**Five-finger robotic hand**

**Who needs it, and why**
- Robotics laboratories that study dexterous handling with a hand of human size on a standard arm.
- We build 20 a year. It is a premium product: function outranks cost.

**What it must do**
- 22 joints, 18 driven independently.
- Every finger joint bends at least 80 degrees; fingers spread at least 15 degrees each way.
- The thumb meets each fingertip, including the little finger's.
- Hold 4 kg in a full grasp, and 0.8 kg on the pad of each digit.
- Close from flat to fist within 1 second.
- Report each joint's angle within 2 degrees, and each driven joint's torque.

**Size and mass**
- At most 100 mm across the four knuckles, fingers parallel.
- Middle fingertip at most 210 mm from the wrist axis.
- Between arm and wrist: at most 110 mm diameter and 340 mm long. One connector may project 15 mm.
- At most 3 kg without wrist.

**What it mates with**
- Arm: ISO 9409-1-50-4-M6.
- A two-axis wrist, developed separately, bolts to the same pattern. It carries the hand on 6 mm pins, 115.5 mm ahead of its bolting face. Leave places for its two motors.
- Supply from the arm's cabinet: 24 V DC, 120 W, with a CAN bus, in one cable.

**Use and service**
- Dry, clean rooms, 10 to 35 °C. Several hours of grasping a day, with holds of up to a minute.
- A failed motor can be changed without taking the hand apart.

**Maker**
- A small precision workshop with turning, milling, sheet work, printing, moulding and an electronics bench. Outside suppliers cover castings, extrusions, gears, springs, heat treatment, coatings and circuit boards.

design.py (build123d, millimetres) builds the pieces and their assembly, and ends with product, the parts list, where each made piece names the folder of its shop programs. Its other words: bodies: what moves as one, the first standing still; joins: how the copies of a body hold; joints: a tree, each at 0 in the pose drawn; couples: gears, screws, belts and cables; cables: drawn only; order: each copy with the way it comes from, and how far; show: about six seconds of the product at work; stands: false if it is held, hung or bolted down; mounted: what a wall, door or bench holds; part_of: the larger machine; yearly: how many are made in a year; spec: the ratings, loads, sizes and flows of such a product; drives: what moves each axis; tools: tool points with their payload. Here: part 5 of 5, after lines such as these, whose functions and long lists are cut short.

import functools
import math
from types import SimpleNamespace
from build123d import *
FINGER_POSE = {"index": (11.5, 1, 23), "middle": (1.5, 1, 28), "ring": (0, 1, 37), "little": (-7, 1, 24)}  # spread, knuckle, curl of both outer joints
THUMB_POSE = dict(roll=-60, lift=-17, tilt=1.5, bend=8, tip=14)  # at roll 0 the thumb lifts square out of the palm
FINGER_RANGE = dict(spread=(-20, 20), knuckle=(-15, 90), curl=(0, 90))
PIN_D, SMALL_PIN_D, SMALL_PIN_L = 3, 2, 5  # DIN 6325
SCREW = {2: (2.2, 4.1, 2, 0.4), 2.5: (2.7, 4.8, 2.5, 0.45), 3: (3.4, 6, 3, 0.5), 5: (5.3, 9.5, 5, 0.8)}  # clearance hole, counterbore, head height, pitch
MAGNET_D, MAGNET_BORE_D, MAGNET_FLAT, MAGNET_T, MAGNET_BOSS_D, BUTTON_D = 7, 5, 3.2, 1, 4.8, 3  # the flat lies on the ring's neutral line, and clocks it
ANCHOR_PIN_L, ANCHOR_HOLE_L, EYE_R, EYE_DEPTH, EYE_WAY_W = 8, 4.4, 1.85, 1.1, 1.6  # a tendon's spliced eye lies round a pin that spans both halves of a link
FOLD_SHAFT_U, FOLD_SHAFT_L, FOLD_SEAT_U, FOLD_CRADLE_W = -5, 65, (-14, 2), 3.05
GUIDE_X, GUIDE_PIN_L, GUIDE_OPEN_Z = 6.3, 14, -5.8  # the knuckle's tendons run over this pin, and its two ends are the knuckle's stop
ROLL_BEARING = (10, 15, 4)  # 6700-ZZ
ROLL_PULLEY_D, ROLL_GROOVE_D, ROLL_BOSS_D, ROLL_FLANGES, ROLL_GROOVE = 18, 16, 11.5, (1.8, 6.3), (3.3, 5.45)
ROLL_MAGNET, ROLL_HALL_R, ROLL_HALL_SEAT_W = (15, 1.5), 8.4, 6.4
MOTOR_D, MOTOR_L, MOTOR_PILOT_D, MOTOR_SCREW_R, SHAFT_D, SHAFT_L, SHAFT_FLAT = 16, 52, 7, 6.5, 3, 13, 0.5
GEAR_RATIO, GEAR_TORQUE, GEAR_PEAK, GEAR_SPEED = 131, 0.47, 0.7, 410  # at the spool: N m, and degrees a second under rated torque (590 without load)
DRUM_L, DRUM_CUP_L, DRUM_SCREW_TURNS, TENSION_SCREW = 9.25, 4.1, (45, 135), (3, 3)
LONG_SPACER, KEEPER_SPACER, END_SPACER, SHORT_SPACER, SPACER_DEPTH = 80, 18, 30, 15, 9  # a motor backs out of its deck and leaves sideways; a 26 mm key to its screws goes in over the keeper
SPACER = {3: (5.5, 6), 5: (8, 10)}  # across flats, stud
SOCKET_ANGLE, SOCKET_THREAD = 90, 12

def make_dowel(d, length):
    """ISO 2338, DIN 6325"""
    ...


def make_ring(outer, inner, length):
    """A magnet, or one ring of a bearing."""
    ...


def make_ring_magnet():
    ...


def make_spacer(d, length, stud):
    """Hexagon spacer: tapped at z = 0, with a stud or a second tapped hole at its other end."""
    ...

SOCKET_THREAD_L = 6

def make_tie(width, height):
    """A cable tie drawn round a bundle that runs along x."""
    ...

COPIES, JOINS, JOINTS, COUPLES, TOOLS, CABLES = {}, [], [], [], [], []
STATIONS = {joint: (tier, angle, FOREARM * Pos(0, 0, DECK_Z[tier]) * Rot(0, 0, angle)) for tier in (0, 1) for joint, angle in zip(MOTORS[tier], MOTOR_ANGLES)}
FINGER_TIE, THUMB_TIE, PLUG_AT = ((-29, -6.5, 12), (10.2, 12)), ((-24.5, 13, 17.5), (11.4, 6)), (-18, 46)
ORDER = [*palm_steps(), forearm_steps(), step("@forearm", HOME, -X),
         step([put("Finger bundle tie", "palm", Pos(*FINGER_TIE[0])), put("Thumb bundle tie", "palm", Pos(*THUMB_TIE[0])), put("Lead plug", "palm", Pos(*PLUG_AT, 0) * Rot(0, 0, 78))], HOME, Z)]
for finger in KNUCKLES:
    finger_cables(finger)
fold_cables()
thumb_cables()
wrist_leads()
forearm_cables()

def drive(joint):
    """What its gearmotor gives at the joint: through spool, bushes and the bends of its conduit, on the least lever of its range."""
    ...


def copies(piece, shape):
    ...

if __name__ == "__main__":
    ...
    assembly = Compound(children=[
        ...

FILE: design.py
        *copies("Guide pin", make_dowel(PIN_D, GUIDE_PIN_L)),  # Guide pin
        *copies("Fold shaft", make_dowel(PIN_D, FOLD_SHAFT_L)),  # Fold shaft
        *copies("Ring magnet", make_ring_magnet()),  # Ring magnet
        *copies("Roll magnet", make_ring(ROLL_MAGNET[0], ROLL_BOSS_D + 0.04, ROLL_MAGNET[1])),  # Roll magnet
        *copies("Button magnet", make_ring(BUTTON_D, 0, MAGNET_T)),  # Button magnet
        *copies("Roll bearing outer ring", make_ring(ROLL_BEARING[1], ROLL_BEARING[0] + 2.6, ROLL_BEARING[2])),  # Roll bearing outer ring
        *copies("Roll bearing inner ring", make_ring(ROLL_BEARING[0] + 2.5, ROLL_BEARING[0], ROLL_BEARING[2])),  # Roll bearing inner ring
        *copies("Short spacer", make_spacer(3, SHORT_SPACER, True)),  # Short spacer
        *copies("Long spacer", make_spacer(5, LONG_SPACER, True)),  # Long spacer
        *copies("Keeper spacer", make_spacer(5, KEEPER_SPACER, True)),  # Keeper spacer
        *copies("End spacer", make_spacer(5, END_SPACER, False)),  # End spacer
        *copies("Finger bundle tie", make_tie(*FINGER_TIE[1])),  # Finger bundle tie
        *copies("Thumb bundle tie", make_tie(*THUMB_TIE[1])),  # Thumb bundle tie
    ])

ALLOY, HARD_ALLOY, ACETAL, PIN_STEEL = "aluminium 6061-T6", "aluminium 7075-T6", "acetal (POM)", "alloy steel 42CrMo4"
ANODISED, PLATE, PLASTIC, FLESH = "#26272b aluminium", "#85888f aluminium", "#1c1d1f plastic", "#2a2f45 rubber"


def made(material, finish, *names):
    return {name: {"folder": name.lower().replace(" ", "_"), "material": material, "finish": finish} for name in names}


def thread(male, d, pitch, start, end):
    return {"male": male, "d": d, "pitch": pitch, "from": list(start), "to": list(end)}


def spacer(d, length, stud):
    (flats, stud_l), pitch = SPACER[d], SCREW[d][3]
    far = thread(stud, d, pitch, (0, 0, length), (0, 0, length + (stud_l if stud else -SPACER_DEPTH)))
    return {"bought": f"hexagon spacer M{d} x {length}, {flats} across flats, {'male-female' if stud else 'female-female'}", "material": ALLOY, "finish": "aluminium",
            "threads": [thread(False, d, pitch, (0, 0, 0), (0, 0, SPACER_DEPTH)), far]}


def dowel(d, length):
    return {"bought": f"dowel pin DIN 6325 {d} m6 x {length}, hardened and ground", "material": "bearing steel 100Cr6", "finish": "steel"}


GEARMOTOR = f"gear motor 16 mm, brushed DC 24 V 5 W with {GEAR_RATIO}:1 planetary gearhead"
BEARING = "ball bearing 6700-ZZ, 10 x 15 x 4"
BODIES = {"palm": []}
for piece, placed in COPIES.items():
    for k, (body, _) in enumerate(placed):
        BODIES.setdefault(body, []).append(f"{piece}-{k + 1}")


def posed(fold=0, thumb=None, **fingers):
    move = {f"{name} {joint}": angle - now for name, angles in fingers.items() for joint, angle, now in zip(FINGER_RANGE, angles, FINGER_POSE[name])}
    return {**move, "palm fold": fold, **{f"thumb {joint}": angle - now for angle, (joint, now) in zip(thumb, THUMB_POSE.items())}}


product = {
    "name": "Five-finger tendon hand with forearm drive",
    "yearly": 20,
    "pieces": {
        **made(HARD_ALLOY, ANODISED, "Palm frame", "Ring metacarpal", "Little metacarpal", "Thumb bracket", "Wrist pulley", "Knuckle ball", "Thumb cross"),
        **made(HARD_ALLOY, PLATE, "Index plate", "Middle plate", "Centre plate", "Heel plate", "Lug plate", "Ring lid", "Little lid"),
        **made(HARD_ALLOY, "aluminium", "Roll hub", "Roll pulley", "Conduit stop", "Thumb conduit stop", "Tip conduit stop", "Load beam"),
        **made(ALLOY, ANODISED, "Arm flange", "Forearm base", "Forearm cap"),
        **made(ALLOY, "aluminium", "Motor deck", "Conduit keeper"),
        **made("phosphor bronze", "bronze", "Shaft bush"),
        **made(ACETAL, PLASTIC, "Proximal sensor half", "Proximal plain half", "Middle sensor half", "Middle plain half", "Distal core", "Thumb upper half", "Thumb lower half",
               "Thumb sensor half", "Thumb plain half", "Thumb core"),
        **made(HARD_ALLOY, "#3c3d40 aluminium", "Entry block"),
        **made("PC", PLASTIC, "Fingernail", "Thumbnail"),
        **made("PC", "clear", "Forearm cover"),
        **made("rubber", FLESH, "Fingertip", "Thumb tip", "Pad"),  # cast polyurethane, Shore A 40
        **made(PIN_STEEL, "blackened steel", "Stub axle", "Pivot pin", "Joint pin", "Thumb pin", "Conduit seat", "Spool", "Large spool", "Tension drum", "Large tension drum"),
        **made("FR4", "#8a4030 plastic", "Converter board"),
        **made("FR4", "green plastic", "Palm board", "Driver board"),

        **{f"Screw {size}": {"bought": f"ISO4762 {size}", "finish": "blackened steel"} for size in ("M2x3", "M2x5", "M2x6", "M2x8", "M2x10", "M2x16", "M2.5x8", "M3x10", "M3x16", "M5x12")},
        **{f"Sunk screw {size}": {"bought": f"ISO10642 {size}", "finish": "blackened steel"} for size in ("M3x8", "M5x12")},
        **{f"Set screw {size}": {"bought": f"ISO4026 {size}"} for size in ("M2.5x3", "M2.5x5")},
        "Dog screw": {"bought": "set screw with dog point ISO 4028 M3 x 4, 45H", "material": PIN_STEEL, "finish": "blackened steel", "threads": [thread(True, 3, 0.5, (0, 0, 0), (0, 0, -2.5))]},
        "Lug screw": {"bought": "ISO4762 M2.5x12", "finish": "stainless steel"},
        "Motor screw": {"bought": "ISO10642 M2x6"},
        "Anchor pin": {"bought": f"ISO2338 {SMALL_PIN_D}x{ANCHOR_PIN_L}"},
        "Tension screw": {"bought": f"ISO4026 M{TENSION_SCREW[0]}x{TENSION_SCREW[1]}"},
        "Spread pin": dowel(SMALL_PIN_D, SMALL_PIN_L), "Lid dowel": dowel(SMALL_PIN_D, SMALL_PIN_L), "Guide pin": dowel(PIN_D, GUIDE_PIN_L),
        "Fold shaft": {"bought": f"precision shaft {PIN_D} h6 x {FOLD_SHAFT_L}, hardened and ground", "material": "hardened shaft steel", "finish": "steel"},
        "Ring magnet": {"bought": "NdFeB sensor ring magnet 7 x 5 x 1 with a flat, magnetised across its diameter", "finish": "nickel", "grams": 0.2},
        "Roll magnet": {"bought": "NdFeB ring magnet 15 x 11.5 x 1.5, magnetised across its diameter", "finish": "nickel", "grams": 0.8},
        "Button magnet": {"bought": f"MAGNET {BUTTON_D}x{MAGNET_T}"},
        "Hall sensor": {"bought": "linear Hall sensor TMAG5253, X2SON, 3.3 V, wired on a carrier 2.9 x 1.6", "finish": "black plastic", "grams": 0.01},
        "Strain gauge": {"bought": "foil strain gauge, half bridge 2 x 1000 ohm, wired", "finish": "#c08a40 plastic", "grams": 0.01},
        "Fan": {"bought": "axial fan 40 x 40 x 10, 24 V 1.2 W", "finish": "black plastic", "grams": 15},
        "Warning label": {"bought": "printed warning label, self-adhesive polyester foil 50 x 24", "finish": "#f0b428 plastic", "grams": 0.3},
        **{name: {"bought": "keyed inline nano connector, 10 poles in two rows, 0.64 pitch, 1 A", "finish": "black plastic", "grams": 0.05} for name in ("Digit socket", "Digit plug")},
        "Roll bearing outer ring": {"bought": BEARING, "finish": "steel", "grams": 1.1},
        "Roll bearing inner ring": {"bought": BEARING, "finish": "steel", "grams": 0.8},
        "Gearmotor": {"bought": GEARMOTOR, "finish": "steel", "grams": 62, "threads": [thread(False, 2, 0.4, (0, way * MOTOR_SCREW_R, 0), (0, way * MOTOR_SCREW_R, -3.5)) for way in (1, -1)]},
        "Gearmotor shaft": {"bought": GEARMOTOR, "finish": "steel", "grams": 1},
        "Short spacer": spacer(3, SHORT_SPACER, True), "Long spacer": spacer(5, LONG_SPACER, True), "Keeper spacer": spacer(5, KEEPER_SPACER, True), "End spacer": spacer(5, END_SPACER, False),
        "Supply socket": {"bought": "M12 hybrid panel socket, Y-coded: 4 power poles 6 A and 4 signal poles, 30 V", "finish": "nickel", "grams": 14, "threads": [thread(True, SOCKET_THREAD, 1, (0, 0, 0), (0, 0, -SOCKET_THREAD_L))]},
        "Lead plug": {"bought": "3-pole crimp plug, 1.25 pitch", "finish": "#e6dcc8 plastic", "grams": 0.1},
        "Finger bundle tie": {"bought": "cable tie 2.5 x 100", "material": "PA6", "finish": "black plastic"},
        "Thumb bundle tie": {"bought": "cable tie 2.5 x 75", "material": "PA6", "finish": "black plastic"},
    },
    "bodies": BODIES,
    "joins": JOINS,
    "joints": JOINTS,
    "couples": COUPLES,
    "drives": [drive(joint) for joint in STATIONS],
    "tools": TOOLS,
    # Rails (the supply and its stop button stand in the arm's cabinet; the button opens the 24 V rail):
    #   24 V, 5 A, with CAN, through the M12 socket: a red and black pair to each driver board's plug and 5 A fuse, and from the upper board to the fan;
    #     on each board ten DRV8231A bridges (one waits for the wrist) feed the gearmotors (0.29 A rated) through red and black leads, and trip at the gearheads' peak torque (0.43 A).
    #     Each reports its current, from which and a thermistor the controller works out the winding's heat; it holds the motors' sum to 4.6 A, and lowers a held grasp to 0.15 A a motor. There are no brakes.
    #   5 V, 0.5 A, from each driver board's converter: to its own 3.3 V regulator, and from the upper board, with CAN, along the grey lead to the palm board.
    #   3.3 V, from each driver board's regulator: the strain gauges of its tier's load beams, through the white leads. The difference of a joint's two closes its force loop, and their sum shows the pretension.
    #   3.3 V, 0.15 A, from the palm board's regulator: white and coloured pairs (supply, two I2C buses), each digit's through its own plug, to the five converter boards.
    # Each finger's converter reads knuckle, middle and tip sensors, and the thumb's reads tilt, bend and tip, two a joint, through the yellow leads;
    # the palm board reads four spreads, the fold, and both sensors of the thumb's lift and of its roll. All three CAN nodes have an oscillator.
    "cables": CABLES,
    "order": ORDER,
    "show": [
        {"move": posed(0, (-45, 5, 10, -20, -10), index=(19, -8, 2), middle=(6, -8, 2), ring=(-6, -8, 2), little=(-19, -8, 2)), "seconds": 1},  # spread
        {"move": posed(0, (-20, 20, 0, 0, 10), index=(0, 75, 70), middle=(0, 75, 70), ring=(0, 75, 70), little=(0, 75, 70)), "seconds": 1.4},  # power grasp
        {"move": posed(0, (0, 30, 0, 0, 5), index=(6, 5, 10), middle=(0, 5, 10), ring=(-2, 5, 10), little=(-8, 5, 10)), "seconds": 1},
        {"move": posed(0, (14, 55, 3, 16, 23), index=(5, 54, 40), middle=(-3, 15, 15), ring=(-7, 8, 10), little=(-14, 4, 8)), "seconds": 1.3},  # pinch
        {"move": posed(35, (22, 64, 10, 12, 14), index=(10, 5, 10), middle=(4, 5, 10), ring=(2, 5, 10), little=(10, 36, 36)), "seconds": 1.3}],  # thumb to little finger
    "stands": False,
    "mounted": ["Palm frame-1", "Arm flange-1"],
    "part_of": "robot arm",
    "spec": {"grams": 700 + 2270, "volts": 24, "watts": 120},
}
